# Mobile espresso robot for events

**Who and why**
- An events company wants a coffee-serving robot to rent out at trade fairs and receptions. It drives up to guests or follows one, and they get a fresh capsule espresso on the spot.
- 20 a year. Mid-priced: cost matters, but it stands in public view and must look finished.

**Serving**
- 50 espressos and 4 hours between charges and refills.
- Carries 12 kg of water, cups and capsules. Capsules are 28 mm long with a 37 mm rim.
- Filled cups are taken at 750 to 950 mm above the floor. A screen is centred at 1.1 to 1.4 m.

**Moving**
- Indoors, on hard floors and carpet, at 1 m/s and on ramps up to 5 degrees.
- Crosses square edges of 5 mm and cable covers of 15 mm, bevelled 1 in 2.
- At most 620 mm wide and 1.7 m high. Turns on the spot in a 1.1 m aisle.
- At most 80 kg empty. Travels by van, with knocks of 3 g.

**Safety**
- Stops before stairs and stage edges.
- Stops when its base touches a leg, with no software in between. Guest and attendant each have an emergency stop in reach.
- Stays standing under a steady push of a fifth of its weight on screen or head.
- Half a litre spilled on top must not reach the electrics.

**Upkeep**
- One person refills and empties it without tools.
- The battery can be changed with the upper body in place. A dead robot can be pushed away.

**Maker**
- A small sheet-metal and plastics workshop. No money for injection moulds or press tools.

---

## What the brief asks of wheels and battery

I size at the limits: 80 kg empty plus 12 kg of load, 92 kg.

- **Ramp:** slope 79 N, acceleration at 0.5 m/s² 46 N, rolling about 14 N. That is 139 N, or 6.9 N m on each of two 200 mm wheels.
- **Energy:** electronics, idling inverter and driving take about 135 W, so 540 Wh in 4 hours. An espresso takes about 5 Wh with losses, so 50 take 250 Wh. A 25.6 V, 40 Ah pack holds 1,024 Wh.
- **Water:** 50 x 40 ml = 2 l. A 1.3 l tank is refilled from a 3 l canister.
- **Van:** the 11 kg battery pulls with 11 x 9.81 x 3 = 324 N.

## Four choices that set the layout

| Question | Chosen | Rejected | Why it loses |
|---|---|---|---|
| Who works the machine? | The guest lifts a lever | A robot arm | It moves hot coffee among people and needs guarding, and the guest is standing there anyway |
| Where are the drive wheels? | Rear axle, two castors in front | Middle axle, castors 250 mm ahead and behind | At the foot of a 5 degree ramp, unsprung drive wheels hang 250 x 0.087/2 = 11 mm in the air |
| How is water heated? | 1,200 W block on a 230 V inverter | 400 W block | 40 ml through 70 K takes 11.7 kJ: 10 s against 29 s |
| What carries the head? | Two tubes, 290 mm apart at the base | One central mast | It would stand before the rear hatch, where the canister comes out |

From the floor up come a low base with the battery between castors and axle, a cabinet of 500 x 380 mm, the deck at 826 mm, and the neck with screen and cameras. The estimated centre of mass lies 137 mm ahead of the axle and 383 mm up.

## Drive and sills

Each wheel has a 120 W brushed gearmotor: 0.38 N m x 30 x 0.8 = 9.1 N m, against 6.9 needed. 3,000/30 = 100 rpm gives 1.05 m/s.

The castors carry 43 per cent of the weight, 388 N. A 75 mm wheel at a 5 mm square edge needs 0.58 times its load, so 224 N, or 11 N m a wheel. The peak is 18 N m, and the tyres grip to about 309 N at a friction of 0.6. A 1 in 2 bevel needs 194 N. The drive wheels ask more when they climb it themselves: 514 N x 0.45 = 230 N, or 11.5 N m a wheel, and a friction of 0.5.

A drive wheel carries 257 N, 42 mm outside the outer of two 6003 bearings that are only 11 mm apart. That bearing sees 257 x 53/11 = 1,240 N. With a 6 kN rating it lasts about 19,000 h at full speed. The 5 mm key takes 18 N m / 8.5 mm = 2.1 kN on 20 x 2 mm, or 53 MPa.

## A neck that starts at the axle

The tubes are bolted through a welded foot to the 6 mm axle bridge and clamped to the cabinet's rear uprights at a height of 663 mm. A fifth of 80 kg, 157 N, pushed backward at 1,500 mm gives 66 N m a tube at the clamp. A 40 x 2 tube has 2,160 mm³, so 30 MPa. Camera leads run up the right tube and screen leads up the left.

## Keeping coffee away from current

The deck is skinned in stainless steel, with a 5 mm lip at the back. A flush drip cup drains into the waste bin below. A seamless tray under pump and hoses catches what misses, and drains into a 3 l can. A gasket seals the machine's case, and cable bushes stand 7 mm above the deck. The canister's cradle roofs the switchgear. Mains leads pass a 30 mA breaker, and deck plate and brew unit have earth wires.

## Stopping without software

Two stop buttons, one on the deck and one at the rear, and a contact edge round the base act on a two-channel relay. It drops the motor supply and lets the spring brakes close. A quarter turn of a rear key lifts both brakes by cable, so a dead robot can be pushed.

Two sensors under the cabinet see the floor 810 mm ahead of the castors, and one at the rear sees it 630 mm behind the axle. I estimate the stop from full speed at 430 mm dry and 600 mm wet. The controller holds 0.3 m/s near people, astern and on slopes.

The heater draws about 54 A, so it runs only at a stand. The main fuse is 80 A.

## Making twenty without moulds

| Pieces | Material | Process and what it asks |
|---|---|---|
| Chassis, motor brackets, axle bridge; battery tray and strap | S235, 4 and 6 mm; 2 mm | Laser, brake, powder coat |
| Cabinet floor, deck plate | 6061-T6, 6 mm | Laser; thick enough to tap M4 |
| Panels, guards, runners, machine frame, mast | 5052-H32, 2 mm | Laser, brake; clinch nuts, as 2 mm is too thin to tap |
| Uprights, rails | 6063-T6 profile, 30 x 30 | Sawn, ends tapped M8 |
| Pillars, posts | 6061-T6 bar | Sawn or turned, tapped |
| Neck | 6061-T4 | Mandrel bends of 120 mm radius, TIG welded |
| Wheel hub | C45 | Turned, keyway broached |
| Base shell, spill tray, cradle | ABS, 3 mm | Vacuum formed; walls lean at least 3 degrees |
| Cabinet shell; doors | ABS, 8 mm; 6 mm | Routed; the shell is bent hot at two corners |
| Deck skin | Stainless 304, 1 mm | Laser, one fold |
| Head, visor, sensor pods and holders | PA12 | Powder printing; curved or angled shapes without tools |
| Machine case and hood; case lid | Acrylic, 4 mm; copolyester, 15 mm | Laser and hot bends; routed |
| Tank seat, cup peg | Acetal | Turned |
| Pads, gasket | Foam | Cut from sheet |

Gearmotors, wheels, castors, battery, inverter, computer, sensors, screen, brew unit, pumps, slides, locks and hinges are bought.

## Building and reaching it

Castors, feet and drives go on the chassis first, then battery, axle bridge and boards. The two base halves close round them, and the neck is bolted on. The cabinet floor follows with its uprights and electrics, then tray, drawer slides, deck, rear panel and shell. The coffee machine is built on the deck, then the head goes on, and the water tank comes last.

The canister comes out at the rear, the bin through the front drawer, and the waste can through the right wall. With the left base half and two strap screws off, the battery slides out sideways ahead of the tyre.

## Check against the brief

- **Width, height:** met, 560 mm over the contact edges against 620, and 1,500 mm against 1,700.
- **Turning:** met. The cabinet's front corner swings at √(387² + 122²) + 68 = 474 mm, a circle of 948 mm in the 1,100 mm aisle.
- **Mass:** 63 kg estimated; to be weighed.
- **Payload of 12 kg:** allowed for in the drive; to be tested.
- **Cup and screen height:** met, 826 mm (750 to 950) and 1,215 mm (1,100 to 1,400).
- **Capsule size:** met, the slot of 36 x 41 mm takes 28 x 37 mm, and the chute's bore is 56 mm.
- **Following a guest:** scanner and cameras are drawn; the software has still to be written and tried among people.
- **Speed and ramp:** met by calculation on hard floors, 1.05 m/s and 9.1 against 6.9 N m; carpet rolls harder and is to be tested.
- **50 espressos, 4 hours:** water and battery suffice by estimate, with about 790 of 1,024 Wh used; to be tested. Missed for cups and capsules: the peg holds ten cups and capsules have no store, so staff bring more. It needs racks for 50 of each; their place has to be worked out.
- **Edges and cable covers:** force suffices; to be tested. The anti-tip feet hang 5 mm above the floor and brush a bevel on the way down: when the castors reach the floor, the rear edges of the feet's undersides are still over the bevel, 11 mm before its lower end, where it is about 5.5 mm high. They must hang higher, and the lean at which they catch has to be worked out again.
- **Steady push:** missed. Sideways at the top of the head, 157 mm of arm against 1,500 mm of height gives 10 per cent of the weight. The feet catch a short shove at about 5 degrees, but a held push tips it. Backward it reaches about 19 per cent on the screen and 15 at the top of the head, on the rear rollers. Forward on the head, 318 - 137 = 181 mm gives 12 per cent. It needs 0.2 x 1,500 = 300 mm a side, and the 620 mm allowed would leave 10 mm for skirt and contact edge. So the head must become lower and shorter, with its screen still at 1,100 mm or more, and the base must grow until wheels, castors or feet carry at least a fifth of the robot's height from the centre of mass on every side, measured with the robot leaning on them; width, sills and turning circle have to be worked out again.
- **Stairs and stage edges:** to be tested, above all on wet floors.
- **Stop on touch:** missed. 25 N on the edge stops the drives, but the push on a leg until standstill isn't known and is to be tested. From full speed it runs on for about 430 mm, so a safety-rated scanner and speed monitor, not the controller alone, must hold the 0.3 m/s near people, and always astern, where pillars and conduit block the scanner's view. The upper body isn't covered: the cabinet's front corners stand about 30 mm outside the edge below them, the head overhangs the rear edge by 64 mm, and the drawer lock meets a flat wall 1.5 mm before the front edge does. Cabinet front and head back need contact edges of their own on the same relay, standing out past the lock. The scanner's place and view and the run of these edges have to be worked out with the new base and head.
- **Emergency stops:** met, one for the guest on the deck at 826 mm and one for the attendant at the rear at 770 mm.
- **Spill, van knocks:** to be tested.
- **Refilling, battery change:** met. Canister, bin and can come out by hand behind quarter-turn locks, and the battery passes 5 mm ahead of the tyre with the cabinet in place.
- **Pushing when dead:** the key frees the brakes; the push needed against the gearmotors' drag is to be measured.
- **Price:** not costed.

The changes named above aren't yet in the model below, and all of them hold up its release.

design.py (build123d, millimetres) builds the pieces and their assembly, and ends with product, the parts list, where each made piece names the folder of its shop programs. Its other words: bodies: what moves as one, the first standing still; joins: how the copies of a body hold; joints: a tree, each at 0 in the pose drawn; after: joints that move first; holds_by: the pair that keeps a setting, or hand, or load; stops: copies that meet at the end of a range; couples: gears, screws, belts and cables; rolls: how it runs on the floor; cables: drawn only; order: each copy with the way it comes from, and how far; show: about six seconds of the product at work; along: threaded on before the wire is fixed; carries: the load of its use; yearly: how many are made in a year; spec: the ratings, loads, sizes and flows of such a product; drives: what moves each axis; tools: tool points with their payload; unit: two parts of one bought reducer or screw. Part 1 of 4:

FILE: design.py
"""Person-following coffee robot: two-wheel base, cabinet, capsule machine, tube neck and sensor head. It drives toward -x; its left is -y."""

import functools
import math
from bisect import bisect
from itertools import accumulate

from build123d import *


SIDES = (-1, 1)  # left, right
UP, DOWN, FORE, AFT, LEFT, RIGHT = (0, 0, 1), (0, 0, -1), (-1, 0, 0), (1, 0, 0), (0, -1, 0), (0, 1, 0)
CENTRE = [(0, 0)]
PITCH = {3: 0.5, 4: 0.7, 5: 0.8, 6: 1.0, 8: 1.25}  # ISO 261 coarse
CLEAR = {3: 3.4, 4: 4.5, 5: 5.5, 6: 6.6, 8: 9}  # ISO 273 medium
CLINCH = {4: (5.4, 7.9, 2), 5: (6.4, 8.7, 2), 6: (8.7, 11, 4)}  # self-clinching nut: shank, body, height
INSERT_D, INSERT_L = 5, 6  # M4 heat-set insert
DOWEL_D, DOWEL_PRESS, DOWEL_SLIP, DOWEL_L, SHELL_PIN_L = 5, 4.98, 5.1, 10, 16
WASHER_T, SMALL_WASHER_T, FRAME_WASHER_T = 3, 0.8, 1.6  # DIN 7349 M6, ISO 7089 M4 and M8
PANEL_THREAD, PANEL_HOLE = 22, 22.3  # IEC 60947-5-1 panel hole
NECK_FLATS, HOLE_FLATS = 20, 20.2  # double-D necks and cut-outs of the panel parts that are worked by turning
LEAD_IN = 0.5


def both(*points):
    """Each (x, y) on the left and on the right."""
    return [(x, side * y) for x, y in points for side in SIDES]


def grid(along, across, at=(0, 0)):
    """The corners of a rectangle of holes, or a pair if one pitch is 0."""
    return [(at[0] + x, at[1] + y) for x in sorted({-along / 2, along / 2}) for y in sorted({-across / 2, across / 2})]


def bolt_circle(d):
    return grid(d / math.sqrt(2), d / math.sqrt(2))


def tan(degrees):
    return math.tan(math.radians(degrees))


# Base shell. A facet of the right half: a point on it, its bearing from +x, and its lean from upright.
SKIRT_Z, BASE_WALL, BASE_BLEND, ARCH_BLEND, SEAM_BLEND = 40, 3, 18, 13, 6
TOP_Z, TOP_SLOPE = 212, 7
BASE_FACETS = {
    "nose": ((-243, 0, SKIRT_Z), 180, 3),
    "corner": ((-209, 137, SKIRT_Z), 128, 3),
    "flank": ((0, 223, SKIRT_Z), 110, 4),
    "side": ((0, 240, SKIRT_Z), 90, 4),
    "tail": ((378, 0, SKIRT_Z), 0, 9),
    "top": ((0, 0, TOP_Z), 180, 90 - TOP_SLOPE),
    "bonnet": ((-240, 0, 142), 180, 47),
    "front shoulder": ((-152, 162, 164), 125, 55),
    "rear shoulder": ((170, 227, 222), 97, 65),
}
ARCH_FACETS = {
    "face": ((200, 272, SKIRT_Z), 90, 3),
    "leading face": ((133, 265, SKIRT_Z), 97, 3),
    "front bevel": ((57, 255, SKIRT_Z), 122, 14),
    "shelf": ((200, 228, 214), 100, 79),
    "brow": ((105, 245, 198), 165, 62),
    "rear bevel": ((335, 270, SKIRT_Z), 45, 14),
    "tail": ((360, 0, SKIRT_Z), 0, 12),
    "root": ((0, 170, SKIRT_Z), -90, 0),
}
ARCH_HEELS = both((ARCH_FACETS["tail"][0][0], BASE_FACETS["side"][0][1]))
COVER_T, COVER_LAP = 2, 23
COVER_PLAN = [(-179, 92), (-100, 132), (10, 158), (330, 182)]
SHELL_POSTS = {"front": (-166, 35), "middle": (131, 156), "rear": (318, 150)}
SHELL_POST, POST_TAP = 16, 14  # square bar
RANGER_Z, EYE_PITCH, EYE_D, EYE_HOLE = 114, 24, 16, 16.5
RANGERS = {"corner": (-207, 132), "flank": (-3, 216), "tail": (366, 195), "nose": (-239, 60)}
POD_L, POD_W, POD_H = 54, 28, 5
LAP, LAP_Y, LAPS = 56, 14, {"nose": 35, "tail": 90}  # size, the screw beside the seam and above the skirt's edge
BONNET_LAP, BONNET_SCREWS, BONNET_RISE = (140, 24), grid(118, 0), 48
EDGE_H, EDGE_PROUD, EDGE_BACK, EDGE_LIP, EDGE_HOLLOW = 14, 8, 6.5, 6, 9

# Chassis
STEEL_T, THIN_T, PLATE_T = 4, 2, 6
CHASSIS_Z, NOSE_Z, STEP_X = 42, 100, -68
CHASSIS_TOP, NOSE_TOP = CHASSIS_Z + STEEL_T, NOSE_Z + STEEL_T
CHASSIS_PLAN = [(-220, 76), (-176, 147), (-88, 180), (-50, 180), (45, 226), (97, 226), (97, 190), (313, 190), (313, 226), (366, 226)]
CASTOR_X, CASTOR_Y, CASTOR_D, CASTOR_W, CASTOR_TRAIL, CASTOR_HOLES, CASTOR_PLATE_T = -138, 100, 75, 24, 25, 46, 3  # as far apart as they can swivel inside the skirt
CASTORS = both((CASTOR_X, CASTOR_Y))
CASTOR_SWEEP = 131
FEET, FEET_D, FEET_GAP, GLIDE_H, GLIDE_STUD = both((-98, 167)), 16, 5, 4, 12  # the anti-tip feet stand abreast of the castor wheels, and rise with them over a sill
TAIL_ROLLERS, ROLLER_D, ROLLER_W, ROLLER_HOLES = both((353, 185)), 16, 16, 44
ROLLER_GAP = 22  # the anti-tip rollers clear a 20 mm step that the drive wheels have come down
ROLLER_Z = ROLLER_GAP + ROLLER_D / 2
BATTERY_X, BATTERY_L, BATTERY_W, BATTERY_H = 22, 156, 300, 130  # passes in front of the tyre
BATTERY_Z = CHASSIS_TOP + THIN_T
BATTERY_POLES = grid(0, 50, (60, -100))
STRAP_W, PAD_T, PAD_SQUEEZE = 60, 8, 2.5
STRAP_SCREWS = grid(36, 336)
TONGUE_W, TONGUE_Z, KEEPER_Y = 40, 12, 182  # the strap's right end hooks into the tray
FRONT_PILLARS, REAR_PILLARS, PILLAR_D = both((-100, 36)), both((172, 70)), 25
FUSE_AT, FUSE_HOLES = (185, -132), 80  # beside the battery's poles, behind the left shell
FUSE_SCREWS = grid(0, FUSE_HOLES, FUSE_AT)
BOARD_T, STANDOFF_L, STANDOFF_D = 1.6, 12, 4.2
BOARD_Z = CHASSIS_Z + STANDOFF_L
MOTOR_BOARD_AT, MOTOR_BOARD, MOTOR_BOARD_HOLES = (316, -58), (88, 156), grid(78, 146) + grid(78, 0)
SENSOR_BOARD_AT, SENSOR_BOARD, SENSOR_BOARD_HOLES = (316, 82), (88, 108), grid(78, 98)
BOARD_HOLE = 3.2
STANDOFFS = [(at[0] + x, at[1] + y) for at, spots in ((MOTOR_BOARD_AT, MOTOR_BOARD_HOLES), (SENSOR_BOARD_AT, SENSOR_BOARD_HOLES)) for x, y in spots]
MOTOR_SOCKETS = {"supply": (-26, 0), "left motor": (-33, -50), "right motor": (-33, 50), "left brake": (35, -60), "right brake": (35, 60),
                 "left encoder": (35, -20), "right encoder": (35, 20), "serial": (35, 46), "stop loop": (35, -44)}
SENSOR_SOCKETS = {"left corner": (-35, -34), "left flank": (-35, -18), "right flank": (-35, 18), "right corner": (-35, 34), "left tail": (35, -18), "right tail": (35, 34),
                  "front step": (-22, -46), "rear step": (-22, 46), "stopped": (-35, 0), "serial": (35, -34), "supply": (-6, -46), "refill": (20, -46), "leak": (35, 18), "level": (35, 2), "usb": (12, 43)}

# Wheel drive, measured outward along the axle from the bracket's inner face
AXLE_X, WHEEL_D, WHEEL_W, TRACK = 205, 200, 50, 440
AXLE_Z = WHEEL_D / 2
BRACKET_Y, BRACKET_L, BRACKET_LEG = 186, 120, 46
BRACKET_H = 2 * (AXLE_Z - CHASSIS_TOP)
BRACKET_INSET, BRACKET_SCREWS, BRACKET_DOWELS = 28, 90, 44
BRIDGE_Z = CHASSIS_TOP + BRACKET_H
BRIDGE_TOP = BRIDGE_Z + PLATE_T
GEAR_RATIO, GEARBOX_D, GEARBOX_L, PILOT_D, GEARBOX_PCD = 30, 72, 52, 45, 60
MOTOR_D, MOTOR_L, BRAKE_D, BRAKE_L, ENCODER_D, ENCODER_L = 76, 82, 60, 24, 40, 14
RELEASE_ARM, RELEASE_DRUM_R, RELEASE_TURN = 41, 8, 90  # a quarter turn of the freewheel's key draws both brakes' release arms
SHAFT_D, SHAFT_SHOULDER, SHAFT_END = 17, 10, 46
KEY_W, KEY_L, KEY_AT, KEY_SEAT, KEYWAY_TO = 5, 25, 29, 5.5, 10.8  # DIN 6885 A, 5 x 5
HUB_D, HUB_L, HUB_FLANGE_D, HUB_FLANGE, WHEEL_PCD = 36, 37, 74, (10, 20), 56
RIM_D, WEB_T, HUB_PLAY = 170, 8, 0.05

# Cabinet
CABINET_L, CABINET_W, CABINET_Z, RIM_Z, CABINET_R, SHELL_T = 500, 380, 335, 830, 68, 8
FRONT_X, REAR_X = -CABINET_L / 2, CABINET_L / 2
INNER_Y, FIT_GAP = CABINET_W / 2 - SHELL_T, 0.5
HEEL_X, HEEL_Z, HEEL_R = 194, 560, 600  # the side walls sweep forward to clear the tubes
FLOOR_TOP = CABINET_Z + PLATE_T
DECK_Z, SKIN_T = 826, 1
DECK_LIP = 6  # keeps spills off the rear panel
DECK_PLATE_Z = DECK_Z - SKIN_T - PLATE_T
DRAWER_W, DRAWER_Z, DRAWER_H, DRAWER_LOCK_Z = 216, 632, 164, 772
WASTE_AT, WASTE_BORE, WASTE_SPIGOT, WASTE_FLANGE = (-186, 106), 52, 57, 82
DRIP_X, DRIP_SPIGOT, DRIP_FLANGE = -201, 52, 58
BUTTON_AT, BUTTON_THREAD = (-183, -113), 12
CUPS_AT = (196, -30)
DECK_STOP_AT = (-50, 152)  # beside the machine, in sight and reach of the guest

# Cabinet frame and what it carries
PROFILE, SLOT_W, SLOT_LIP, SLOT_DEPTH, CORE_D = 30, 8, 2.2, 9.2, 6.8  # 30 x 30 profile, slot 8, core for M8
UPRIGHT_X, FRONT_UPRIGHT_Y, REAR_UPRIGHT_Y = 140, 150, 100
FRONT_UPRIGHTS, REAR_UPRIGHTS = both((-UPRIGHT_X, FRONT_UPRIGHT_Y)), both((UPRIGHT_X, REAR_UPRIGHT_Y))
UPRIGHT_L, RAIL_L, RAIL_Z, END_TAP = DECK_PLATE_Z - FLOOR_TOP, 2 * FRONT_UPRIGHT_Y - PROFILE, 556, 20
RAILS_X = (-UPRIGHT_X, UPRIGHT_X - PROFILE)
TRAY_X, TRAY_W, TRAY_H, TRAY_T, PAN_R, PAN_DRAFT = (-238, 123), 266, 34, 3, 12, 3
TRAY_FLOOR, TRAY_FALL, SUMP_W, SUMP_H, BOSS_D, BOSS_DRAFT, SPACER_L = 12, 9, 44, 5, 30, 9, 22  # the floor falls from all four walls to the sump
TRAY_Z = RAIL_Z + PROFILE / 2
TRAY_TOP, SUMP_Z = TRAY_Z + SPACER_L + TRAY_T, TRAY_Z + TRAY_FLOOR - TRAY_FALL - SUMP_H
TRAY_SCREW_Y, DRAIN_AT, DRAIN_DROP, LEAK_OFF = 88, (-15, 0), 20, 22
TRAY_SCREWS = both(*((x, TRAY_SCREW_Y) for x in RAILS_X))
CRADLE_W, CRADLE_H, CRADLE_DRAINS, CRADLE_DRAIN_D = 164, 20, [(-231, y) for y in (-60, -30, 0, 30, 60)], 10
CRADLE_PLAN = [(-243, CRADLE_W / 2), (-68, CRADLE_W / 2), (-52, 118), (0, 118)]  # its rim, from the rear panel
CRADLE_Z = TRAY_Z + TRAY_H + (REAR_X - THIN_T - TRAY_X[1] + TRAY_T) * tan(PAN_DRAFT) + CRADLE_H / math.cos(math.radians(PAN_DRAFT))
CRADLE_SCREWS = grid(200, 0, (0, CRADLE_Z - 8))  # y, z
CAN_AT, CAN_L, CAN_W, CAN_H, CAN_GRIP, CAN_WALL_H = (20, 130), 198, 90, 184, 32, 90  # the waste-water can stands on the cabinet's floor, over no electrics
CAN_WALL_SCREWS = grid(150, 0, (CAN_AT[0], 69))
SIDE_SILL, SIDE_HATCH = 20, (CAN_L + 8, 220)  # it comes out through the right wall
CARRIER_X, CARRIER_Z, CARRIER_L, CARRIER_W = FRONT_X + SHELL_T, 636, 205, 190
SLIDE_X, SLIDE_Z, SLIDE_L, SLIDE_H, SLIDE_T, SLIDE_WEB, SLIDE_TRAVEL = -238, 662, 305, 35, 9.5, 1.2, 227  # 12 inch ball slide, three-quarter extension
SLIDE_TOP = SLIDE_Z + SLIDE_H / 2
RUNNER_X, RUNNER_Y, RUNNER_L, RUNNER_FOOT = -57, CARRIER_W / 2 + SLIDE_T, 352, 28
RUNNER_SCREWS_X, CARRIER_SCREWS_X, ACCESS_D = (RUNNER_X - 112, RUNNER_X + 112), (RUNNER_X - 152, RUNNER_X), 9
PULL = (90, 24)  # finger slot, at the height of the slides
BIN_X, BIN_L, BIN_W, BIN_H, BIN_FOOT = -132, 178, 192, 110, 130
CANISTER_X, CANISTER_L, CANISTER_W, CANISTER_H, CANISTER_GRIP, CANISTER_CAP = 105, 186, 130, 137, 46, (62, 30)
CLEAT_L, CLEAT_W, CLEAT_T = 24, 15, 12
CLEAT_Y = INNER_Y - CLEAT_W / 2
LOWER_CLEATS, FLOOR_PINS, DECK_PINS = both((-168, CLEAT_Y)), both((148, CLEAT_Y)), both((0, CLEAT_Y))
REAR_CLEATS = grid(2 * CLEAT_Y, 0, (0, 790))  # y, z
SHELL_PLAY = 3  # the shell stands on its two lower cleats alone; its forks clear floor and deck by this much
CONDUIT_X, CONDUIT_D, CONDUIT_L, CONDUIT_HOLES = 96, 80, 124, 96
INVERTER_AT, INVERTER, INVERTER_HOLES = (-90, -56), (260, 150, 80), (274, 110)
COMPUTER_AT, COMPUTER, COMPUTER_HOLES = (-156, 76), (120, 110, 50), (134, 50)
CONVERTER_AT, CONVERTER, CONVERTER_HOLES = (88, -116), (70, 60, 32), (84, 40)
SCANNER_AT, SCANNER_HOLES, SCANNER_PORT = (-185, 0), 84, (-68, 42)
# The step sensors' axes meet the floor 810 ahead of the castors, with the next row at 1050, and 630 behind the axle. No echo counts as an edge.
FRONT_STEPS, REAR_STEP_Z, FRONT_DIP, REAR_DIP, TILT_AT = both((-190, 142)), 582, 24, 45, (28, 42)
STEP_SENSOR, STEP_EYE, STEP_HOLES, STEP_EAR_T, STEP_PORT = (16, 24, 8), (10, 0, 13), 44, 5, 17
REFILL_AT, REFILL, REFILL_HOLES = (-36, -101), (70, 36, 36), (84, 0)
EAR_T = 2  # mounting ears of the bought boxes
DIN_X, DIN_L, DIN_H, DIN_HOLES = 168, 169, 7.5, 100  # EN 60715 rail, 35 x 7.5, between the rear uprights: 37 of wiring room behind the breakers, 30 behind the relay
MODULES = {"plus": (-70.5, 27, 66, 62), "minus": (-43, 27, 66, 62), "drive breaker": (-20, 17.5, 85, 62), "logic breaker": (-2, 17.5, 85, 62),
           "contactor": (25, 35, 85, 62), "relay": (54, 22.5, 99, 106), "rcbo": (75, 18, 85, 62)}  # y, width, length, height
EARTH_AT = (40, 100)
CLIP_X, CLIP_BORE, CLIPS_Z = 12, 18, (480, 560, 720)

# Back of the cabinet
PANEL_LEG, PANEL_WAIST, PANEL_NOTCH_Z = 23, 122, 550
GUARD_SCREWS = both((181, 140), (181, 170))
PANEL_POSTS, PANEL_POST_H, PANEL_SCREW_H = both((REAR_X - THIN_T - SHELL_POST / 2, 108)), 44, 34
ANGLE_Y, ANGLE_W, ANGLE_HOLE = 106, 24, 15  # two angles under the deck take the panel's head
ANGLE_SCREWS = both((REAR_X - THIN_T - ANGLE_HOLE, ANGLE_Y))
PANEL_FOOT_SCREWS, PANEL_HEAD_SCREWS = [(y, FLOOR_TOP + PANEL_SCREW_H) for _, y in PANEL_POSTS], grid(2 * ANGLE_Y, 0, (0, DECK_PLATE_Z - ANGLE_HOLE))
HATCH_Z, HATCH_W, HATCH_H, DOOR_LAP, DOOR_T = 718, CRADLE_W, 168, 8, 6
LOCK_INSET, HINGE_OUT, HINGE_PITCH = 22, 14, 108  # lock and hinges, from the edges of their hatch
HINGE_X, HINGE_Y, HINGE_LEAF, HINGE_HOLES = REAR_X + DOOR_T + 4, -HATCH_W / 2 - HINGE_OUT, 22, 22
HINGES_Z = [HATCH_Z + side * HINGE_PITCH / 2 for side in SIDES]
FAN_Z, FAN, FAN_T, FAN_HOLES = 520, 80, 25, 71.5
SWITCH_AT, SOCKET_AT, CHARGE_FUSE_AT, STOP_AT, RESET_AT, FREEWHEEL_AT = (-82, FAN_Z), (82, FAN_Z), (82, 570), (143, 770), (143, 712), (143, 650)  # y, z
BREAKER_Z, BREAKER_HATCH, BREAKER_COVER, BREAKER_HOLES = 444, (176, 48), (216, 64), 198

# Neck: the corners of the right tube's centre line. The first bend and the second lie in the cabinet
TUBE_D, TUBE_WALL, TUBE_R = 40, 2, 120
NECK_X, NECK_Y, FOOT_T, FOOT_W = 236, 145, 8, 52
NECK_Z = BRIDGE_TOP + FOOT_T
HEAD_X, HEAD_Z, PRONG_Y, PRONG_L, BOLT_H, BOLT_WAY = 300, 1066, 45, 114, 86, 10
NECK = [(NECK_X, NECK_Y, NECK_Z), (NECK_X, NECK_Y, 540), (70, NECK_Y, 753), (180, NECK_Y, 899), (HEAD_X, PRONG_Y, 1072), (HEAD_X, PRONG_Y, HEAD_Z + PRONG_L)]
NECK_BOLTS = [(side * PRONG_Y, BOLT_H) for side in SIDES]
STAY_Z, STAY_D, STAY_L = 998, 8, 142
PORT_Z, PORT_D = 450, 20  # cable port
FOOT_SCREWS, FOOT_DOWELS = grid(28, 200), grid(0, 130)
CLAMP_L, CLAMP_W, CLAMP_HOLES, CLAMP_SLIT, CAP_H = 70, 24, 54, 1, 26
SADDLE_H = NECK_Y - REAR_UPRIGHT_Y - PROFILE / 2

# Coffee machine, measured from the deck on its own centre line
MACHINE_Y, CASE_X, CASE_W, CASE_H, CASE_R, CASE_T = -42, (-150, 58), 160, 166, 42, 4
LID_T, LID_R = 15, 10
LID_TOP = CASE_H + LID_T
HOOD_END, HOOD_W, HOOD_TOP, HOOD_R = 24, 80, 246, 16
SIDE_PANEL_AT, SIDE_PANEL = (-17, 90), (110, 132)
NOSE_X, NOSE_W, NOSE_LOW, NOSE_SEAM_X, SPOUT_X = -207, 64, 148, -178, -192
LEVER_AT, LEVER_L, LEVER_W, LEVER_LIFT = (-2, 230), 174, 44, 80
TANK_X, TANK_D, TANK_H, SEAT_H, TANK_STEP, VALVE_D, SEAT_HOLES = 112, 100, 164, 42, 88, 16, 56
WELL_Z, WELL_DRAINS, WELL_DRAIN_D, TANK_SWITCH_AT, TANK_SWITCH_THREAD = 16, [(13, -13), (13, 13), (-13, 13)], 5, (-12.5, -12.5), 8
WELL_GAP, OVERFLOW_X, OVERFLOW_D, OVERFLOW_L = 3, 30, 14, 162  # the standpipe ends 25 under the tank's rim, and lets out into the well
VENTS, VENT, COWL, WEEP_AT, WEEP_D = grid(114, 106, (0, 95)), (26, 10), (32, 36, 10), (4, 12), 8  # hooded vents in the back's corners, and the case's floor drain
CAPSULE_SLOT, CAPSULE_MOUTH = (36, 41), (40, 43)  # for a capsule 28 long with a rim of 37
GASKET_T, CASE_Z = 3, 2  # the case squeezes its gasket by a third
FRAME_X, FRAME_L, FRAME_W, FRAME_FOOT = -17, 100, 100, 72
FRAME_SCREWS, BREW_SCREWS, BREW_FOOT = grid(80, 126, (FRAME_X, 0)), grid(60, 56, (FRAME_X, 0)), 4
HEATER_X, PUMP_X, UNIT_HOLES, CHUTE_X, CHUTE_D = -28, 30, 78, -96, 60  # the chute's bore of 56 takes in the whole capsule slot
LEVEL_Z, HOOD_SCREW_X = 112, -128
CONTROL_Z, CONTROL_HOLES = 110, 84  # on the frame's right half
DECK_PORTS, BUSH_D, TEE_HOLE, TEE_THREAD, TEE_BOSS = [(2, -26), (FRAME_X, 62)], 22, 47, 10, 13

# Head, measured from the middle of its underside. A row: height, tilt, droop behind the knee, front, rear, half width, x of the widest place, fullness in front and behind.
HEAD_WALL, KNEE_X, KNEE_BLEND = 4, -55, 15
PARTING_Z, PARTING_TILT = 316, 9
HEAD_ROWS = [
    (0, 0, 0, -58, 25, 77, -10, 2.6, 4.5),
    (22, 0, 0, -95, 28, 79, -28, 5, 4.5),
    (54, 0, 0, -96, 31, 80, -35, 5, 4.5),
    (124, 0, 12, -97, 76, 83, -35, 5, 4.5),
    (246, 0, 31, -99, 124, 87, -30, 4.5, 4.5),
    (281, 0, 27, -110, 150, 132, 30, 2.5, 4.5),
    (298, 3, 0, -113, 125, 123, 20, 2.5, 4.5),
    (PARTING_Z, PARTING_TILT, 0, -116, 124, 131, 25, 2.4, 4.5),
]
CAP_ROWS = [HEAD_ROWS[-1], (374, 6, 0, -101, 98, 114, 15, 2.4, 4.5), (421, 4, 0, -89, 74, 97, 5, 2.4, 4.5), (432, 3, 0, -44, 42, 52, 2, 2.2, 3)]
VISOR_OUTLINE = [(-150, 319), (-50, 319), (17, 353), (12, 387), (-58, 410), (-150, 410)]
EYE_OUTLINE = [(-150, 335), (-62, 335), (-31, 358), (-34, 388), (-62, 400), (-150, 400)]
PANE_AT, PANE_R, PANE_T, PANE_H, PANE_ARC = (11, 0, 367), 96, 2, 76, 144
SCREEN_X, SCREEN_Z, SCREEN, SCREEN_T, GLASS, BEZEL, BEZEL_T = -89, 149, (118, 208), 16, (112, 200), (132, 228), 3
VESA_Z, VESA = 184, 75  # VESA MIS-D 75
GRILLES = {"front": ((-13, 107, 238), 58, 30), "rear": ((44, 110, 209), 48, 24)}  # middle, length, width
CHEEK_BEARING, CHEEK_LEAN, CHEEK_DROOP, GRILLE_T = 123, -43, 28, 3
SOCKET_H, SOCKET_FLAT = PRONG_L + 5, 28
SCREEN_FOOT_SCREWS, CAP_SCREWS, CAP_PINS = both((14, 11)), both((104, 55)), both((20, 118))
MOUTH_X, HOOK_SLIDE = -100, 7
CAP_HOOK = [(-4, 1), (-4, 6), (7, 6), (7, -13), (-5, -13), (-5, -9.5), (-3, -8.4), (1, -8.4), (1, 1)]  # slides under the head's flange and holds the brow down
SHELF_Z, MAST_W, MAST_FLANGE = 362, 120, 18
DEPTH_CAMERA_X, DEPTH_CAMERA_HOLES, COLOUR_CAMERA_X, COLOUR_CAMERA_HOLES = -14, 90, -49, 16
LENS_Z, LENS_PORT = SHELF_Z - THIN_T - 12, 26
GRILLE_SEAT = 10


# Features that many pieces share


def block(x, y, z, r=0, mode=Mode.ADD, plane=Plane.XY):
    """A pad or pocket between two x, two y and two z; one number is a centred width. r rounds its upright edges."""
    (x0, x1), (y0, y1), (z0, z1) = (span if isinstance(span, tuple) else (-span / 2, span / 2) for span in (x, y, z))
    with BuildSketch(plane.offset(z0)) as outline:
        with Locations(((x0 + x1) / 2, (y0 + y1) / 2)):
            RectangleRounded(x1 - x0, y1 - y0, r) if r else Rectangle(x1 - x0, y1 - y0)
    extrude(outline.sketch, z1 - z0, dir=plane.z_dir, mode=mode)


def pocket(x, y, z, r=0, plane=Plane.XY):
    block(x, y, z, r, Mode.SUBTRACT, plane)


def bosses(points, d, z0, z1, plane=Plane.XY, mode=Mode.ADD):
    with BuildSketch(plane.offset(z0)) as circles:
        with Locations(*points):
            Circle(d / 2)
    extrude(circles.sketch, z1 - z0, dir=plane.z_dir, mode=mode)


def holes(points, d, z0=0, z1=FOOT_T, plane=Plane.XY):
    bosses(points, d, z0, z1, plane, Mode.SUBTRACT)


def slots(points, length, width, z0, z1, angle=0, plane=Plane.XY, mode=Mode.SUBTRACT):
    with BuildSketch(plane.offset(z0)) as ovals:
        with Locations(*points):
            SlotOverall(length, width, rotation=angle)
    extrude(ovals.sketch, z1 - z0, dir=plane.z_dir, mode=mode)


def hexagon(flats, z0, z1, mode=Mode.ADD):
    with BuildSketch(Plane.XY.offset(z0)) as outline:
        RegularPolygon(flats / 2, 6, major_radius=False)
    extrude(outline.sketch, z1 - z0, mode=mode)


def countersunk(points, m, top):
    """Holes for ISO 10642 screws."""
    with Locations(*((x, y, top) for x, y in points)):
        CounterSinkHole(CLEAR[m] / 2, 1.12 * m, counter_sink_angle=90)


def turned(profile, mode=Mode.ADD, plane=Plane.XY):
    """Revolves the corners (radius, height) about the plane's normal."""
    with BuildSketch(Plane(plane.origin, plane.x_dir, -plane.y_dir)) as section:
        with BuildLine():
            Polyline(*profile, close=True)
        make_face()
    revolve(section.sketch, Axis(plane.origin, plane.z_dir), mode=mode)


def tapped(at, outward, m, depth):
    """A blind thread, with three pitches of drilled hole and the drill's point under it."""
    core, drilled = (m - PITCH[m]) / 2, depth + 3 * PITCH[m]
    turned([(0, 0), (m / 2, 0), (m / 2, -depth), (core, -depth), (core, -drilled), (0, -drilled - core / tan(59))], Mode.SUBTRACT, Plane(at, z_dir=outward))


def prism(corners, r, z0, z1, mode=Mode.ADD, plane=Plane.XY, grow=0):
    """Extrudes a polygon with round corners; grow moves its sides outward."""
    with BuildSketch(plane.offset(z0)) as outline:
        with BuildLine():
            Polyline(*corners, close=True)
        make_face()
        if grow:
            offset(amount=grow, kind=Kind.INTERSECTION)
        if r:
            fillet(outline.vertices(), r)
    extrude(outline.sketch, z1 - z0, dir=plane.z_dir, mode=mode)


def symmetric(half):
    """The whole plan from its right half, which runs from front to rear."""
    return [(x, -y) for x, y in half] + half[::-1]


def folded(corners, t, width, plane, r=None):
    """Sheet whose middle runs through the corners in that plane. The inside radius is one thickness unless r is given."""
    start, end = width if isinstance(width, tuple) else (-width / 2, width / 2)
    with BuildSketch(plane.offset(start)) as section:
        with BuildLine():
            FilletPolyline(*corners, radius=(r or t) + t / 2)
        trace(line_width=t)
    extrude(section.sketch, end - start, dir=plane.z_dir)


def double_d(points, z0, z1, angle=0, plane=Plane.XY):
    """Panel holes with two flats."""
    with BuildSketch(plane.offset(z0)) as cutouts:
        with Locations(*points):
            Circle(PANEL_HOLE / 2)
            Rectangle(2 * PANEL_HOLE, HOLE_FLATS, rotation=angle, mode=Mode.INTERSECT)
    extrude(cutouts.sketch, z1 - z0, dir=plane.z_dir, mode=Mode.SUBTRACT)


def neck_flats(z0, z1):
    for y in ((-PANEL_THREAD, -NECK_FLATS / 2), (NECK_FLATS / 2, PANEL_THREAD)):
        pocket(PANEL_THREAD, y, (z0, z1))


def facing(bearing, lean, side=1):
    b, l = math.radians(bearing), math.radians(lean)
    return Vector(math.cos(l) * math.cos(b), side * math.cos(l) * math.sin(b), math.sin(l))


# Base

BASE_TOP = Plane((0, 0, TOP_Z), facing(0, TOP_SLOPE), facing(180, 90 - TOP_SLOPE))


def on_top(points):
    """Places of the plan, measured along the base's sloping top."""
    return [(x / BASE_TOP.x_dir.X, y) for x, y in points]


def ranger_plane(facet, side):
    """The outer face of the base shell at a ranger; its y axis runs up the face."""
    (x, y, z), bearing, lean = BASE_FACETS[facet]
    out, near = facing(bearing, lean, side), Vector(RANGERS[facet][0], side * RANGERS[facet][1], RANGER_Z)
    return Plane(near - out * (near - Vector(x, side * y, z)).dot(out), Vector(UP).cross(out), out)


def lap_plane(facet, y, rise):
    """The outer face of the base shell at a seam screw."""
    point, bearing, lean = BASE_FACETS[facet]
    return Plane(Vector(point) + Vector(0, y) + facing(bearing, lean + 90) * rise, RIGHT, facing(bearing, lean))


RANGER_PLANES = [ranger_plane(facet, side) for facet in RANGERS for side in SIDES]
LAP_PLANES, BONNET = [lap_plane(facet, LAP_Y, rise) for facet, rise in LAPS.items()], lap_plane("bonnet", 0, BONNET_RISE)


def faceted(facets, sides, blend, inset):
    """A block trimmed by the facets, with every edge blended."""
    with BuildPart() as body:
        block(1200, 900, (-20, 400))
        for (x, y, z), bearing, lean in facets.values():
            for side in sides if bearing % 180 else (1,):
                split(bisect_by=Plane((x, side * y, z), z_dir=facing(bearing, lean, side)).offset(-blend), keep=Keep.BOTTOM)
        offset(amount=blend - inset, kind=Kind.ARC)
        split(bisect_by=Plane.XY.offset(SKIRT_Z - 30))
    return body.part


@functools.cache
def base_body(inset):
    with BuildPart() as body:
        add(faceted(BASE_FACETS, SIDES, BASE_BLEND, inset))
        arches = [faceted(ARCH_FACETS, (side,), ARCH_BLEND, inset) for side in SIDES]
        hull = body.part.shell()
        add(arches)
        seams = body.edges().filter_by(lambda edge: (edge @ 0.5).Z > SKIRT_Z / 2 and hull.distance_to(edge @ 0.5) + min(arch.shell().distance_to(edge @ 0.5) for arch in arches) < 0.01)
        fillet(seams, SEAM_BLEND + inset)
    return body.part


def base_opening():
    """The hatch under the covers, notched for the neck's foot"""
    with BuildSketch() as opening:
        Polygon(*symmetric(COVER_PLAN), align=None)
        offset(amount=-COVER_LAP, kind=Kind.INTERSECTION)
        fillet(opening.vertices(), 12)
        with Locations((NECK_X, 0)):
            SlotCenterToCenter(2 * NECK_Y, FOOT_W + 2, rotation=90)
        fillet(opening.vertices().filter_by(lambda corner: abs(corner.X - NECK_X) < FOOT_W), 6)
    return opening.sketch


@functools.cache
def base_half(side):
    """Draws off sideways from under the covers, and bares battery, drives and boards; the seam lies on nose and tail"""
    with BuildPart() as shell:
        add(base_body(0))
        add(base_body(BASE_WALL), mode=Mode.SUBTRACT)
        split(bisect_by=Plane.XY.offset(SKIRT_Z))
        extrude(base_opening(), CABINET_Z, mode=Mode.SUBTRACT)
        holes(on_top(both(*SHELL_POSTS.values())), CLEAR[5], -2 * BASE_WALL, 1, BASE_TOP)  # oversize, so that the plastic can grow
        for plane in RANGER_PLANES:
            holes(grid(0, EYE_PITCH), EYE_HOLE, -2 * BASE_WALL, 1, plane)
        for plane in LAP_PLANES:
            holes(CENTRE, CLEAR[5], -2 * BASE_WALL, 1, plane)
        holes(BONNET_SCREWS, CLEAR[5], -2 * BASE_WALL, 1, BONNET)
        split(bisect_by=Plane((0, side * FIT_GAP / 2, 0), z_dir=(0, side, 0)))
    return shell.part


def make_left_shell():
    return base_half(-1)


def make_right_shell():
    return base_half(1)


def skirt_corners(side):
    """The skirt's lower edge, from the seam on the nose to that on the tail."""
    facets = [*(BASE_FACETS[name] for name in ("nose", "corner", "flank")), *(ARCH_FACETS[name] for name in ("front bevel", "leading face", "face", "rear bevel")), BASE_FACETS["tail"]]
    sides = [(Vector(point), facing(bearing, 0)) for point, bearing, _ in facets]
    corners = [p + n.cross(Vector(UP)) * ((q - p).dot(m) / n.cross(Vector(UP)).dot(m)) for (p, n), (q, m) in zip(sides, sides[1:])]
    return [Vector(p.X, side * max(p.Y, FIT_GAP / 2), SKIRT_Z) for p in (sides[0][0], *corners, sides[-1][0])]


def contact_edge(side):
    """A bought rubber strip whose two conductors meet when it is pressed. Its lip is bonded inside the skirt, and is notched at the castor and behind the arch"""
    corners, r = skirt_corners(side), EDGE_H / 2
    with BuildPart() as edge:
        with BuildLine() as path:
            FilletPolyline(*corners, radius=BASE_BLEND)
        with BuildSketch(Plane(corners[0], FORE, RIGHT)):
            Polygon((-EDGE_BACK, -EDGE_H), (EDGE_PROUD - r, -EDGE_H), (EDGE_PROUD - r, 0), (-BASE_WALL, 0), (-BASE_WALL, EDGE_LIP), (-EDGE_BACK, EDGE_LIP), align=None)
            with Locations((EDGE_PROUD - r, -r)):
                Circle(r)
                Circle(EDGE_HOLLOW / 2, mode=Mode.SUBTRACT)
        sweep(path=path.line)
        add(base_half(side), mode=Mode.SUBTRACT)
        holes(CASTORS, CASTOR_SWEEP, 0, NOSE_Z)
        holes(ARCH_HEELS, 2 * BASE_BLEND, SKIRT_Z, NOSE_Z)
    return edge.part


def make_left_edge():
    return contact_edge(-1)


def make_right_edge():
    return contact_edge(1)


def make_seam_lap():
    with BuildPart() as lap:  # cemented into the left half and screwed to the right one
        block((-LAP_Y - LAP / 2, LAP / 2 - LAP_Y), LAP, (-DOOR_T, 0), 8)
        holes(CENTRE, INSERT_D, -DOOR_T, 0)
    return lap.part


def make_bonnet_lap():
    with BuildPart() as lap:  # ties the halves under the bonnet's two screws
        block(*BONNET_LAP, (-DOOR_T, 0), 8)
        holes(BONNET_SCREWS, INSERT_D, -DOOR_T, 0)
    return lap.part


def base_cover(keep):
    """The grey top, parted at the tubes so that the tail lifts off for service"""
    with BuildPart() as cover:
        prism(on_top(symmetric(COVER_PLAN)), 15, 0, COVER_T)
        holes(on_top(both(*SHELL_POSTS.values())), CLEAR[4])
        holes(on_top(both((NECK_X, NECK_Y))), TUBE_D + 3)
        holes(on_top(FRONT_PILLARS + REAR_PILLARS), PILLAR_D + 3)
        holes(on_top([(CONDUIT_X, 0)]), CONDUIT_D + 3)
        split(bisect_by=Plane.YZ.offset(NECK_X / BASE_TOP.x_dir.X + (FIT_GAP if keep is Keep.TOP else 0)), keep=keep)
    return cover.part


def make_front_cover():
    return base_cover(Keep.BOTTOM)


def make_rear_cover():
    return base_cover(Keep.TOP)


def make_ranger_pod():
    with BuildPart() as pod:
        slots(CENTRE, POD_L, POD_W, 0, POD_H, 90, mode=Mode.ADD)
        fillet(pod.edges().group_by(Axis.Z)[-1], 3.5)
        holes(grid(0, EYE_PITCH), EYE_D + 0.3)
        chamfer(pod.edges().group_by(Axis.Z)[0].filter_by(lambda edge: edge.is_closed), LEAD_IN)
    return pod.part


def post_foot(row):
    return NOSE_TOP if SHELL_POSTS[row][0] < STEP_X else CHASSIS_TOP


def post_top(row, side=1):
    """Where the cover screw's axis leaves the underside of the base shell."""
    ((x, y),) = on_top([SHELL_POSTS[row]])
    return BASE_TOP.from_local_coords((x, side * y, -BASE_WALL))


def shell_post(row):
    """Carries the base shell"""
    length = post_top(row).Z - post_foot(row)
    with BuildPart() as post:
        block(SHELL_POST, SHELL_POST, (0, length + SHELL_POST))
        split(bisect_by=Plane((0, 0, length), z_dir=BASE_TOP.z_dir), keep=Keep.BOTTOM)
        tapped((0, 0, 0), DOWN, 6, END_TAP)
        tapped((0, 0, length), BASE_TOP.z_dir, 4, POST_TAP)
    return post.part


def make_front_post():
    return shell_post("front")


def make_middle_post():
    return shell_post("middle")


def make_rear_post():
    return shell_post("rear")


POST_FEET = {row: [(post_top(row).X, post_top(row, side).Y, post_foot(row)) for side in SIDES] for row in SHELL_POSTS}
CASTOR_SCREWS = [p for at in CASTORS for p in grid(CASTOR_HOLES, CASTOR_HOLES, at)]
ROLLER_SCREWS = [p for at in TAIL_ROLLERS for p in grid(0, ROLLER_HOLES, at)]
AXLE_SCREWS, AXLE_DOWELS = (grid(pitch, 2 * (BRACKET_Y - BRACKET_INSET), (AXLE_X, 0)) for pitch in (BRACKET_SCREWS, BRACKET_DOWELS))


def shifted(points, x, y=0):
    return [(u + x, v + y) for u, v in points]


def make_chassis():
    """One plate, stepped up at the nose over the castors"""
    low, high = STEEL_T / 2, NOSE_Z - CHASSIS_Z + STEEL_T / 2
    top = high + STEEL_T
    with BuildPart() as chassis:
        folded([(CHASSIS_PLAN[0][0], high), (STEP_X, high), (STEP_X, low), (CHASSIS_PLAN[-1][0], low)], STEEL_T, 500, Plane.XZ)
        prism(symmetric(CHASSIS_PLAN), 6, 0, top, Mode.INTERSECT)
        for y in (-95, 0, 95):
            pocket((BATTERY_X - 60, BATTERY_X + 60), (y - 32, y + 32), (0, top), 12)
        pocket((160, 250), 220, (0, top), 12)  # air for the motors
        holes(CASTOR_SCREWS + ROLLER_SCREWS + shifted(STRAP_SCREWS, BATTERY_X), CLINCH[6][0], 0, top)
        holes(AXLE_SCREWS + FRONT_PILLARS + FEET + [foot[:2] for feet in POST_FEET.values() for foot in feet], CLEAR[6], 0, top)
        holes(AXLE_DOWELS, DOWEL_PRESS)
        holes(STANDOFFS, STANDOFF_D)
    return chassis.part


def make_motor_bracket():
    """A channel whose web carries the gearbox by its pilot"""
    y, t = (BRACKET_H - STEEL_T) / 2, STEEL_T / 2
    with BuildPart() as bracket:
        folded([(-y, -BRACKET_LEG), (-y, t), (y, t), (y, -BRACKET_LEG)], STEEL_T, BRACKET_L, Plane.YZ)
        holes(CENTRE, PILOT_D + 0.3)
        holes(bolt_circle(GEARBOX_PCD), CLEAR[6])
        holes(grid(BRACKET_SCREWS, 0, (0, -BRACKET_INSET)), CLINCH[6][0], -BRACKET_H, BRACKET_H, Plane.XZ)
        holes(grid(BRACKET_DOWELS, 0, (0, -BRACKET_INSET)), DOWEL_SLIP, 0, BRACKET_H, Plane.XZ)
    return bracket.part


def make_axle_bridge():
    """Ties the two motor brackets, and carries the neck and the rear pillars"""
    with BuildPart() as bridge:
        block(BRACKET_L, 2 * BRACKET_Y - 8, (0, PLATE_T), 6)
        countersunk(shifted(AXLE_SCREWS, -AXLE_X), 6, PLATE_T)
        holes(shifted(REAR_PILLARS, -AXLE_X), CLEAR[6])
        holes(shifted(FOOT_SCREWS, NECK_X - AXLE_X), 6)
        holes(shifted(FOOT_DOWELS, NECK_X - AXLE_X), DOWEL_PRESS)
        holes(shifted(FUSE_SCREWS, -AXLE_X), 4)
        pocket((-45, 45), 90, (0, PLATE_T), 12)
    return bridge.part


def pillar(length, d=PILLAR_D):
    """A round bar, tapped at both ends; four carry the cabinet over the scanner's gap"""
    with BuildPart() as post:
        bosses(CENTRE, d, 0, length)
        chamfer(post.edges().filter_by(GeomType.CIRCLE), 1)
        tapped((0, 0, 0), DOWN, 6, END_TAP)
        tapped((0, 0, length), UP, 6, END_TAP)
    return post.part


def make_front_pillar():
    return pillar(CABINET_Z - NOSE_TOP)


def make_rear_pillar():
    return pillar(CABINET_Z - BRIDGE_TOP)


def make_tip_foot():
    """Hangs under the nose, just inside the skirt, and lands on its glide after 5 degrees of lean"""
    return pillar(NOSE_Z - FEET_GAP - GLIDE_H, FEET_D)


def make_battery_tray():
    """Open to the left: with that shell half and the strap's two screws off, the strap draws the battery out"""
    x, y, t = BATTERY_L / 2 + FIT_GAP + THIN_T / 2, KEEPER_Y + THIN_T / 2, THIN_T / 2
    with BuildPart() as tray:
        folded([(-x, 25), (-x, t), (x, t), (x, 25)], THIN_T, BATTERY_W, Plane.XZ)
        folded([(-KEEPER_Y, t), (y, t), (y, 25)], THIN_T, STRAP_W + 20, Plane.YZ)
        pocket(120, 250, (0, THIN_T), 12)
        pocket(TONGUE_W + 2, (KEEPER_Y, KEEPER_Y + THIN_T), (TONGUE_Z - 3, TONGUE_Z + THIN_T))
        holes(STRAP_SCREWS, CLEAR[6])
    return tray.part


def make_battery_strap():
    """Screwed down on the left, hooked in on the right"""
    t = THIN_T / 2
    y, top, hook = BATTERY_W / 2 + FIT_GAP + t, BATTERY_H + PAD_T - PAD_SQUEEZE + t, TONGUE_Z - t
    with BuildPart() as strap:
        folded([(-KEEPER_Y, t), (-y, t), (-y, top), (y, top), (y, hook), (KEEPER_Y + 8, hook)], THIN_T, STRAP_W, Plane.YZ)
        for x in ((-STRAP_W, -TONGUE_W / 2), (TONGUE_W / 2, STRAP_W)):
            pocket(x, (KEEPER_Y - FIT_GAP, BATTERY_W), (0, 25))
        holes(STRAP_SCREWS[::2], CLEAR[6])
    return strap.part


def make_battery_pad():
    with BuildPart() as pad:
        block(STRAP_W - 10, BATTERY_W - 40, (0, PAD_T), 5)
    return pad.part


def make_wheel_hub():
    with BuildPart() as hub:
        bosses(CENTRE, HUB_D - HUB_PLAY, 0, HUB_L)  # the wheel's pilot
        bosses(CENTRE, HUB_FLANGE_D, *HUB_FLANGE)
        holes(CENTRE, SHAFT_D, 0, HUB_L)  # 17 H7
        chamfer(hub.edges().filter_by(GeomType.CIRCLE).filter_by(lambda edge: edge.radius > HUB_D / 2 or not 1 < edge.arc_center.Z < HUB_L - 1), LEAD_IN)
        pocket((0, KEYWAY_TO), KEY_W, (0, HUB_L))
        holes(bolt_circle(WHEEL_PCD), 6, *HUB_FLANGE)
    return hub.part


def bare_board(size, spots):
    with BuildPart() as board:
        block(*size, (0, BOARD_T))
        holes(spots, BOARD_HOLE)
    return board.part


def make_motor_board():
    return bare_board(MOTOR_BOARD, MOTOR_BOARD_HOLES)


def make_sensor_board():
    return bare_board(SENSOR_BOARD, SENSOR_BOARD_HOLES)


# Cabinet

FLOOR_UNIT_SCREWS = {"inverter": grid(*INVERTER_HOLES, INVERTER_AT), "computer": grid(*COMPUTER_HOLES, COMPUTER_AT), "converter": grid(*CONVERTER_HOLES[::-1], CONVERTER_AT)}
CONDUIT_SCREWS, SCANNER_SCREWS, DIN_SCREWS = grid(0, CONDUIT_HOLES, (CONDUIT_X, 0)), grid(0, SCANNER_HOLES, SCANNER_AT), grid(0, DIN_HOLES, (DIN_X, 0))
HEATER_SCREWS, PUMP_SCREWS = (grid(0, UNIT_HOLES, (x, MACHINE_Y)) for x in (HEATER_X, PUMP_X))
SEAT_SCREWS, REFILL_SCREWS = grid(SEAT_HOLES, 0, (TANK_X, MACHINE_Y)), grid(*REFILL_HOLES, REFILL_AT)
DECK_SCREWS = shifted(FRAME_SCREWS, 0, MACHINE_Y) + HEATER_SCREWS + PUMP_SCREWS + SEAT_SCREWS + [CUPS_AT]
FAN_SCREWS = grid(FAN_HOLES, FAN_HOLES, (0, FAN_Z))
FRONT_STEP_SCREWS, REAR_STEP_SCREWS = [p for at in FRONT_STEPS for p in grid(0, STEP_HOLES, at)], grid(STEP_HOLES, 0, (0, REAR_STEP_Z))
BREAKER_SCREWS = grid(BREAKER_HOLES, 0, (0, BREAKER_Z))
SIDE = Plane((CAN_AT[0], CABINET_W / 2, CABINET_Z + SIDE_SILL + SIDE_HATCH[1] / 2), FORE, RIGHT)  # the middle of the side hatch


def leaf_screws(width, leaf):
    """The screws of a hatch's fixed (-1) or moving (1) hinge leaves, from its middle."""
    return [p for at in grid(0, HINGE_PITCH, (leaf * HINGE_LEAF - width / 2 - HINGE_OUT, 0)) for p in grid(0, HINGE_HOLES, at)]


FIXED_LEAF_SCREWS, DOOR_LEAF_SCREWS = (shifted(leaf_screws(HATCH_W, leaf), 0, HATCH_Z) for leaf in SIDES)
SIDE_BLOCK_SCREWS, SIDE_LEAF_SCREWS = (leaf_screws(SIDE_HATCH[0], leaf) for leaf in SIDES)

def make_cabinet_shell():
    x, y = FRONT_X + SHELL_T / 2, (CABINET_W - SHELL_T) / 2
    side = Plane(SIDE.origin - Vector(0, 0, CABINET_Z), SIDE.x_dir, SIDE.z_dir)
    with BuildPart() as shell:
        folded([(REAR_X, -y), (x, -y), (x, y), (REAR_X, y)], SHELL_T, (0, RIM_Z - CABINET_Z), Plane.XY, CABINET_R - SHELL_T)
        with BuildSketch(Plane.XZ):
            with BuildLine():
                heel = RadiusArc((HEEL_X, 0), (REAR_X, HEEL_Z - CABINET_Z), -HEEL_R)
                Polyline(heel @ 1, (REAR_X, 0), heel @ 0)
            make_face()
        extrude(amount=CABINET_W, both=True, mode=Mode.SUBTRACT)
        pocket(DRAWER_W, (DRAWER_Z - CABINET_Z, DRAWER_Z + DRAWER_H - CABINET_Z), (FRONT_X, FRONT_X + SHELL_T), 5, Plane.YZ)
        pocket(*SIDE_HATCH, (-SHELL_T, 0), 8, side)
        holes(SIDE_BLOCK_SCREWS, INSERT_D, -SHELL_T, 0, side)
    return shell.part


def make_cleat():
    with BuildPart() as cleat:  # cemented into the shell, and onto the lid under the hood; it takes a screw's insert
        block(CLEAT_L, CLEAT_W, (0, CLEAT_T), 1)
        holes(CENTRE, INSERT_D, 0, CLEAT_T)
    return cleat.part


def make_fork_cleat():
    with BuildPart() as cleat:  # cemented into the shell; it runs onto a pin in floor or deck as the shell slides on
        block((-CLEAT_L, 12), CLEAT_W, (0, DOOR_T))
        prism(symmetric([(-5, DOWEL_D / 2 + 0.2), (5, DOWEL_D / 2 + 0.2), (13, 5)]), 0, 0, DOOR_T, Mode.SUBTRACT)
    return cleat.part


def make_panel_post():
    with BuildPart() as post:  # takes the rear panel's foot
        block(SHELL_POST, SHELL_POST, (0, PANEL_POST_H))
        tapped((0, 0, 0), DOWN, 6, END_TAP)
        holes([(0, PANEL_SCREW_H)], 4, -SHELL_POST, SHELL_POST, Plane.YZ)
    return post.part


def make_panel_angle():
    t = THIN_T / 2
    with BuildPart() as angle:  # its screw in the deck plate lies under the skin
        folded([(-t, -PANEL_LEG), (-t, -t), (-PANEL_LEG, -t)], THIN_T, ANGLE_W, Plane.XZ)
        holes([(-ANGLE_HOLE, 0)], CLINCH[4][0], -THIN_T, 0)
        holes([(0, -ANGLE_HOLE)], CLINCH[4][0], -THIN_T, 0, Plane.YZ)
    return angle.part


STEP_FACES = [Plane(STEP_EYE, facing(0, aim - 90), facing(0, aim)) for aim in (FRONT_DIP, FRONT_DIP, 90 - REAR_DIP)]


def step_holder(face):
    """Aims a step sensor at the floor, from under the cabinet or from its back; it stays above the scanner's plane"""
    high, wide, deep = STEP_SENSOR
    brow, chin = (face.from_local_coords((side * (high / 2 + 2), 0, 0)) for side in SIDES)
    nape = brow.Z + 2 - (brow.X + 9) * face.z_dir.Z / face.z_dir.X
    with BuildPart() as holder:
        prism([(-9, 0), (chin.X, 0), (chin.X, chin.Z), (brow.X, brow.Z), (-9, nape)], 1, -wide / 2 - 3, wide / 2 + 3, plane=Plane.XZ)
        slots(CENTRE, STEP_HOLES + 14, 14, 0, STEP_EAR_T, 90, mode=Mode.ADD)
        bosses(CENTRE, STEP_PORT - 1, -PLATE_T - 1, 0)  # lines the cable's hole
        pocket(high + 0.4, wide + 0.4, (-deep, 1), plane=face)
        holes(CENTRE, STEP_PORT - 4, -PLATE_T - 1, 10)
        holes(grid(0, STEP_HOLES), CLEAR[4])
    return holder.part


def make_step_holder():
    return step_holder(STEP_FACES[0])


def make_rear_step_holder():
    return step_holder(STEP_FACES[2])


def cabinet_plan(t, rear, mode=Mode.ADD):
    """A plate that fills the shell."""
    with BuildSketch() as plan:
        Polygon(*symmetric([(FRONT_X + SHELL_T + FIT_GAP, INNER_Y - FIT_GAP), (rear, INNER_Y - FIT_GAP)]), align=None)
        fillet(plan.vertices().group_by(Axis.X)[0], CABINET_R - SHELL_T - FIT_GAP)
        fillet(plan.vertices().group_by(Axis.X)[-1], 2)
    extrude(plan.sketch, t, mode=mode)


def make_cabinet_floor():
    with BuildPart() as floor:
        cabinet_plan(PLATE_T, REAR_X)
        for y in ((-CABINET_W, -PANEL_WAIST), (PANEL_WAIST, CABINET_W)):
            pocket((HEEL_X, CABINET_L), y, (0, PLATE_T), 12)
        slots([(x, -152) for x in range(-100, 60, 20)] + [(x, 42) for x in range(-40, 20, 20)], 26, 8, 0, PLATE_T, 90)  # air inlets
        slots([(x, 152) for x in range(-100, 160, 20)], 26, 8, 0, PLATE_T, 90)
        pocket((-70, 30), (-116, 4), (0, PLATE_T), 15)  # the inverter's underside is cooled from below
        holes([(CONDUIT_X, 0)], CONDUIT_D + 0.6)
        holes([SCANNER_PORT], BUSH_D)
        countersunk(FRONT_PILLARS + REAR_PILLARS, 6, PLATE_T)
        holes(FRONT_STEPS, STEP_PORT)
        holes(FRONT_UPRIGHTS + REAR_UPRIGHTS, CLEAR[8])
        holes(PANEL_POSTS, CLEAR[6])
        holes(LOWER_CLEATS, CLEAR[4])
        holes(FLOOR_PINS, DOWEL_PRESS)
        holes(sum(FLOOR_UNIT_SCREWS.values(), CONDUIT_SCREWS + SCANNER_SCREWS + DIN_SCREWS + GUARD_SCREWS + CAN_WALL_SCREWS + FRONT_STEP_SCREWS), 4)
    return floor.part


def deck_openings(port, drip):
    holes([WASTE_AT], WASTE_SPIGOT + 0.3)
    holes([(DRIP_X, MACHINE_Y)], drip + 0.3)
    holes([DECK_STOP_AT], PANEL_HOLE)
    holes([(CHUTE_X, MACHINE_Y)], CHUTE_D + 1)
    holes([(TANK_X, MACHINE_Y)], TEE_HOLE)
    holes(shifted(DECK_PORTS, 0, MACHINE_Y), port)
    holes(shifted([WEEP_AT], 0, MACHINE_Y), WEEP_D)


def neck_at(z, side=1):
    """The tube's centre on one of its straights."""
    a, b = next((Vector(a), Vector(b)) for a, b in zip(NECK, NECK[1:]) if z <= b[2])
    point = a + (b - a) * ((z - a.Z) / (b.Z - a.Z))
    return Vector(point.X, side * point.Y, z)


DECK_SEAM_X, TUBE_OVAL = round(neck_at(DECK_Z).X), (54, TUBE_D + 2)


def make_deck_plate():
    with BuildPart() as deck:  # slides on from the front, past the tubes
        cabinet_plan(PLATE_T, REAR_X)
        slots(both((REAR_X, NECK_Y)), 2 * (REAR_X - DECK_SEAM_X + 34), TUBE_D + 4, 0, PLATE_T)
        pocket((-120, 15), (55, 122), (0, PLATE_T), 15)
        pocket((75, 215), (20, 72), (0, PLATE_T), 15)
        deck_openings(BUSH_D, DRIP_SPIGOT)
        countersunk(FRONT_UPRIGHTS + REAR_UPRIGHTS, 8, PLATE_T)
        countersunk(ANGLE_SCREWS, 4, PLATE_T)
        holes(DECK_PINS, DOWEL_PRESS)
        holes(DECK_SCREWS + REFILL_SCREWS + [EARTH_AT], 4)
        holes([BUTTON_AT], BUTTON_THREAD)
    return deck.part


def deck_skin(keep):
    t = SKIN_T / 2
    with BuildPart() as skin:
        folded([(FRONT_X, t), (REAR_X - t, t), (REAR_X - t, DECK_LIP)], SKIN_T, CABINET_W, Plane.XZ)
        cabinet_plan(DECK_LIP, CABINET_L, Mode.INTERSECT)
        slots(both((DECK_SEAM_X, NECK_Y)), *TUBE_OVAL, 0, SKIN_T)  # a bead of silicone closes these, the seam and the rim
        deck_openings(BUSH_D + 4, DRIP_FLANGE)
        holes(DECK_SCREWS, CLEAR[4])
        holes([BUTTON_AT], BUTTON_THREAD + 0.5)
        split(bisect_by=Plane.YZ.offset(DECK_SEAM_X), keep=keep)  # the halves close round the tubes
    return skin.part


def make_front_deck():
    return deck_skin(Keep.BOTTOM)


def make_rear_deck():
    return deck_skin(Keep.TOP)


def profile_outline():
    """Corners of the slotted 30 x 30 profile."""
    h, w, root = PROFILE / 2, SLOT_W / 2, PROFILE / 2 - SLOT_DEPTH
    half = [(h, h - 1.5), (h, w), (h - SLOT_LIP, w), (h - SLOT_LIP, 8.2), (10.5, 8.2), (root, 3.5)]
    face = [(x, -y) for x, y in half] + half[::-1]
    return [(c * x - s * y, s * x + c * y) for c, s in ((1, 0), (0, 1), (-1, 0), (0, -1)) for x, y in face]


def profile_bar(length, cross_holes, m):
    """Tapped M8 at both ends, with holes along y for screws of size m"""
    with BuildPart() as bar:
        prism(profile_outline(), 0, 0, length)
        holes(CENTRE, CORE_D, 0, length)
        holes(CENTRE, 8, 0, END_TAP)
        holes(CENTRE, 8, length - END_TAP, length)
        holes([(0, z) for z in cross_holes], CLEAR[m], -PROFILE, PROFILE, Plane.XZ)
    return bar.part


CLAMP_AXIS = (Vector(NECK[2]) - Vector(NECK[1])).normalized()
CLAMP_Z = NECK[1][2] + (UPRIGHT_X - NECK_X) * CLAMP_AXIS.Z / CLAMP_AXIS.X  # where the tube crosses the rear upright
BARS = {"Front upright": (UPRIGHT_L, [RAIL_Z - FLOOR_TOP], 8), "Rear upright": (UPRIGHT_L, [CLAMP_Z - FLOOR_TOP], 6),
        "Cross rail": (RAIL_L, [RAIL_L / 2 + side * REAR_UPRIGHT_Y for side in SIDES], 6)}


def make_front_upright():
    return profile_bar(*BARS["Front upright"])


def make_rear_upright():
    return profile_bar(*BARS["Rear upright"])


def make_cross_rail():
    return profile_bar(*BARS["Cross rail"])


def tray_form(wall, above=0):
    """The inside of the spill tray, which may run on above its rim; with wall, its outside."""
    middle, low = sum(TRAY_X) / 2, TRAY_FLOOR - TRAY_FALL - wall
    with BuildPart() as form:
        for z, side in ((low - SUMP_H, SUMP_W - 2 * SUMP_H), (low, SUMP_W)):
            with BuildSketch(Plane((*DRAIN_AT, z))):
                wide = side + 2 * wall * tan(45 / 2)
                RectangleRounded(wide, wide, PAN_R + (wide - SUMP_W) / 2)
        for z in (TRAY_FLOOR - wall, TRAY_H + above):
            inset = TRAY_T - wall + (TRAY_H - z) * tan(PAN_DRAFT)
            with BuildSketch(Plane((middle, 0, z))):
                RectangleRounded(TRAY_X[1] - TRAY_X[0] - 2 * inset, TRAY_W - 2 * inset, PAN_R - inset)
        loft(ruled=True)
        fillet(form.edges().filter_by(lambda edge: abs((edge @ 0.5).Z - TRAY_FLOOR + wall) < 0.01), TRAY_T + wall)
        hull = form.part.shell()
        for x, y in TRAY_SCREWS:
            run, d = BOSS_D * (x > 0), BOSS_D - 2 * wall * tan(45 - BOSS_DRAFT / 2)  # the rear bosses run out into the wall
            with BuildSketch(Plane((x + run / 2, y, SPACER_L + TRAY_T - wall))):
                SlotCenterToCenter(run, d) if run else Circle(d / 2)
            extrude(amount=-TRAY_H, taper=-BOSS_DRAFT, mode=Mode.SUBTRACT)
        flanks = form.faces().filter_by(lambda face: any(hull.distance_to(edge @ 0.5) > 1 for edge in face.edges()))
        fillet([edge for face in flanks for edge in face.edges() if hull.distance_to(edge @ 0.5) < 0.01], 1 + wall)
    return form.part


def make_spill_tray():
    """One seamless pan under pump, hoses and bin, which drains into the waste can. It hangs by four bosses, so its screws stand above a litre of water"""
    with BuildPart() as tray:
        add(tray_form(TRAY_T))
        add(tray_form(0, 1), mode=Mode.SUBTRACT)
        holes(TRAY_SCREWS, CLEAR[6], 0, TRAY_H)
        holes([DRAIN_AT], PANEL_HOLE, -TRAY_H, 0)
    return tray.part
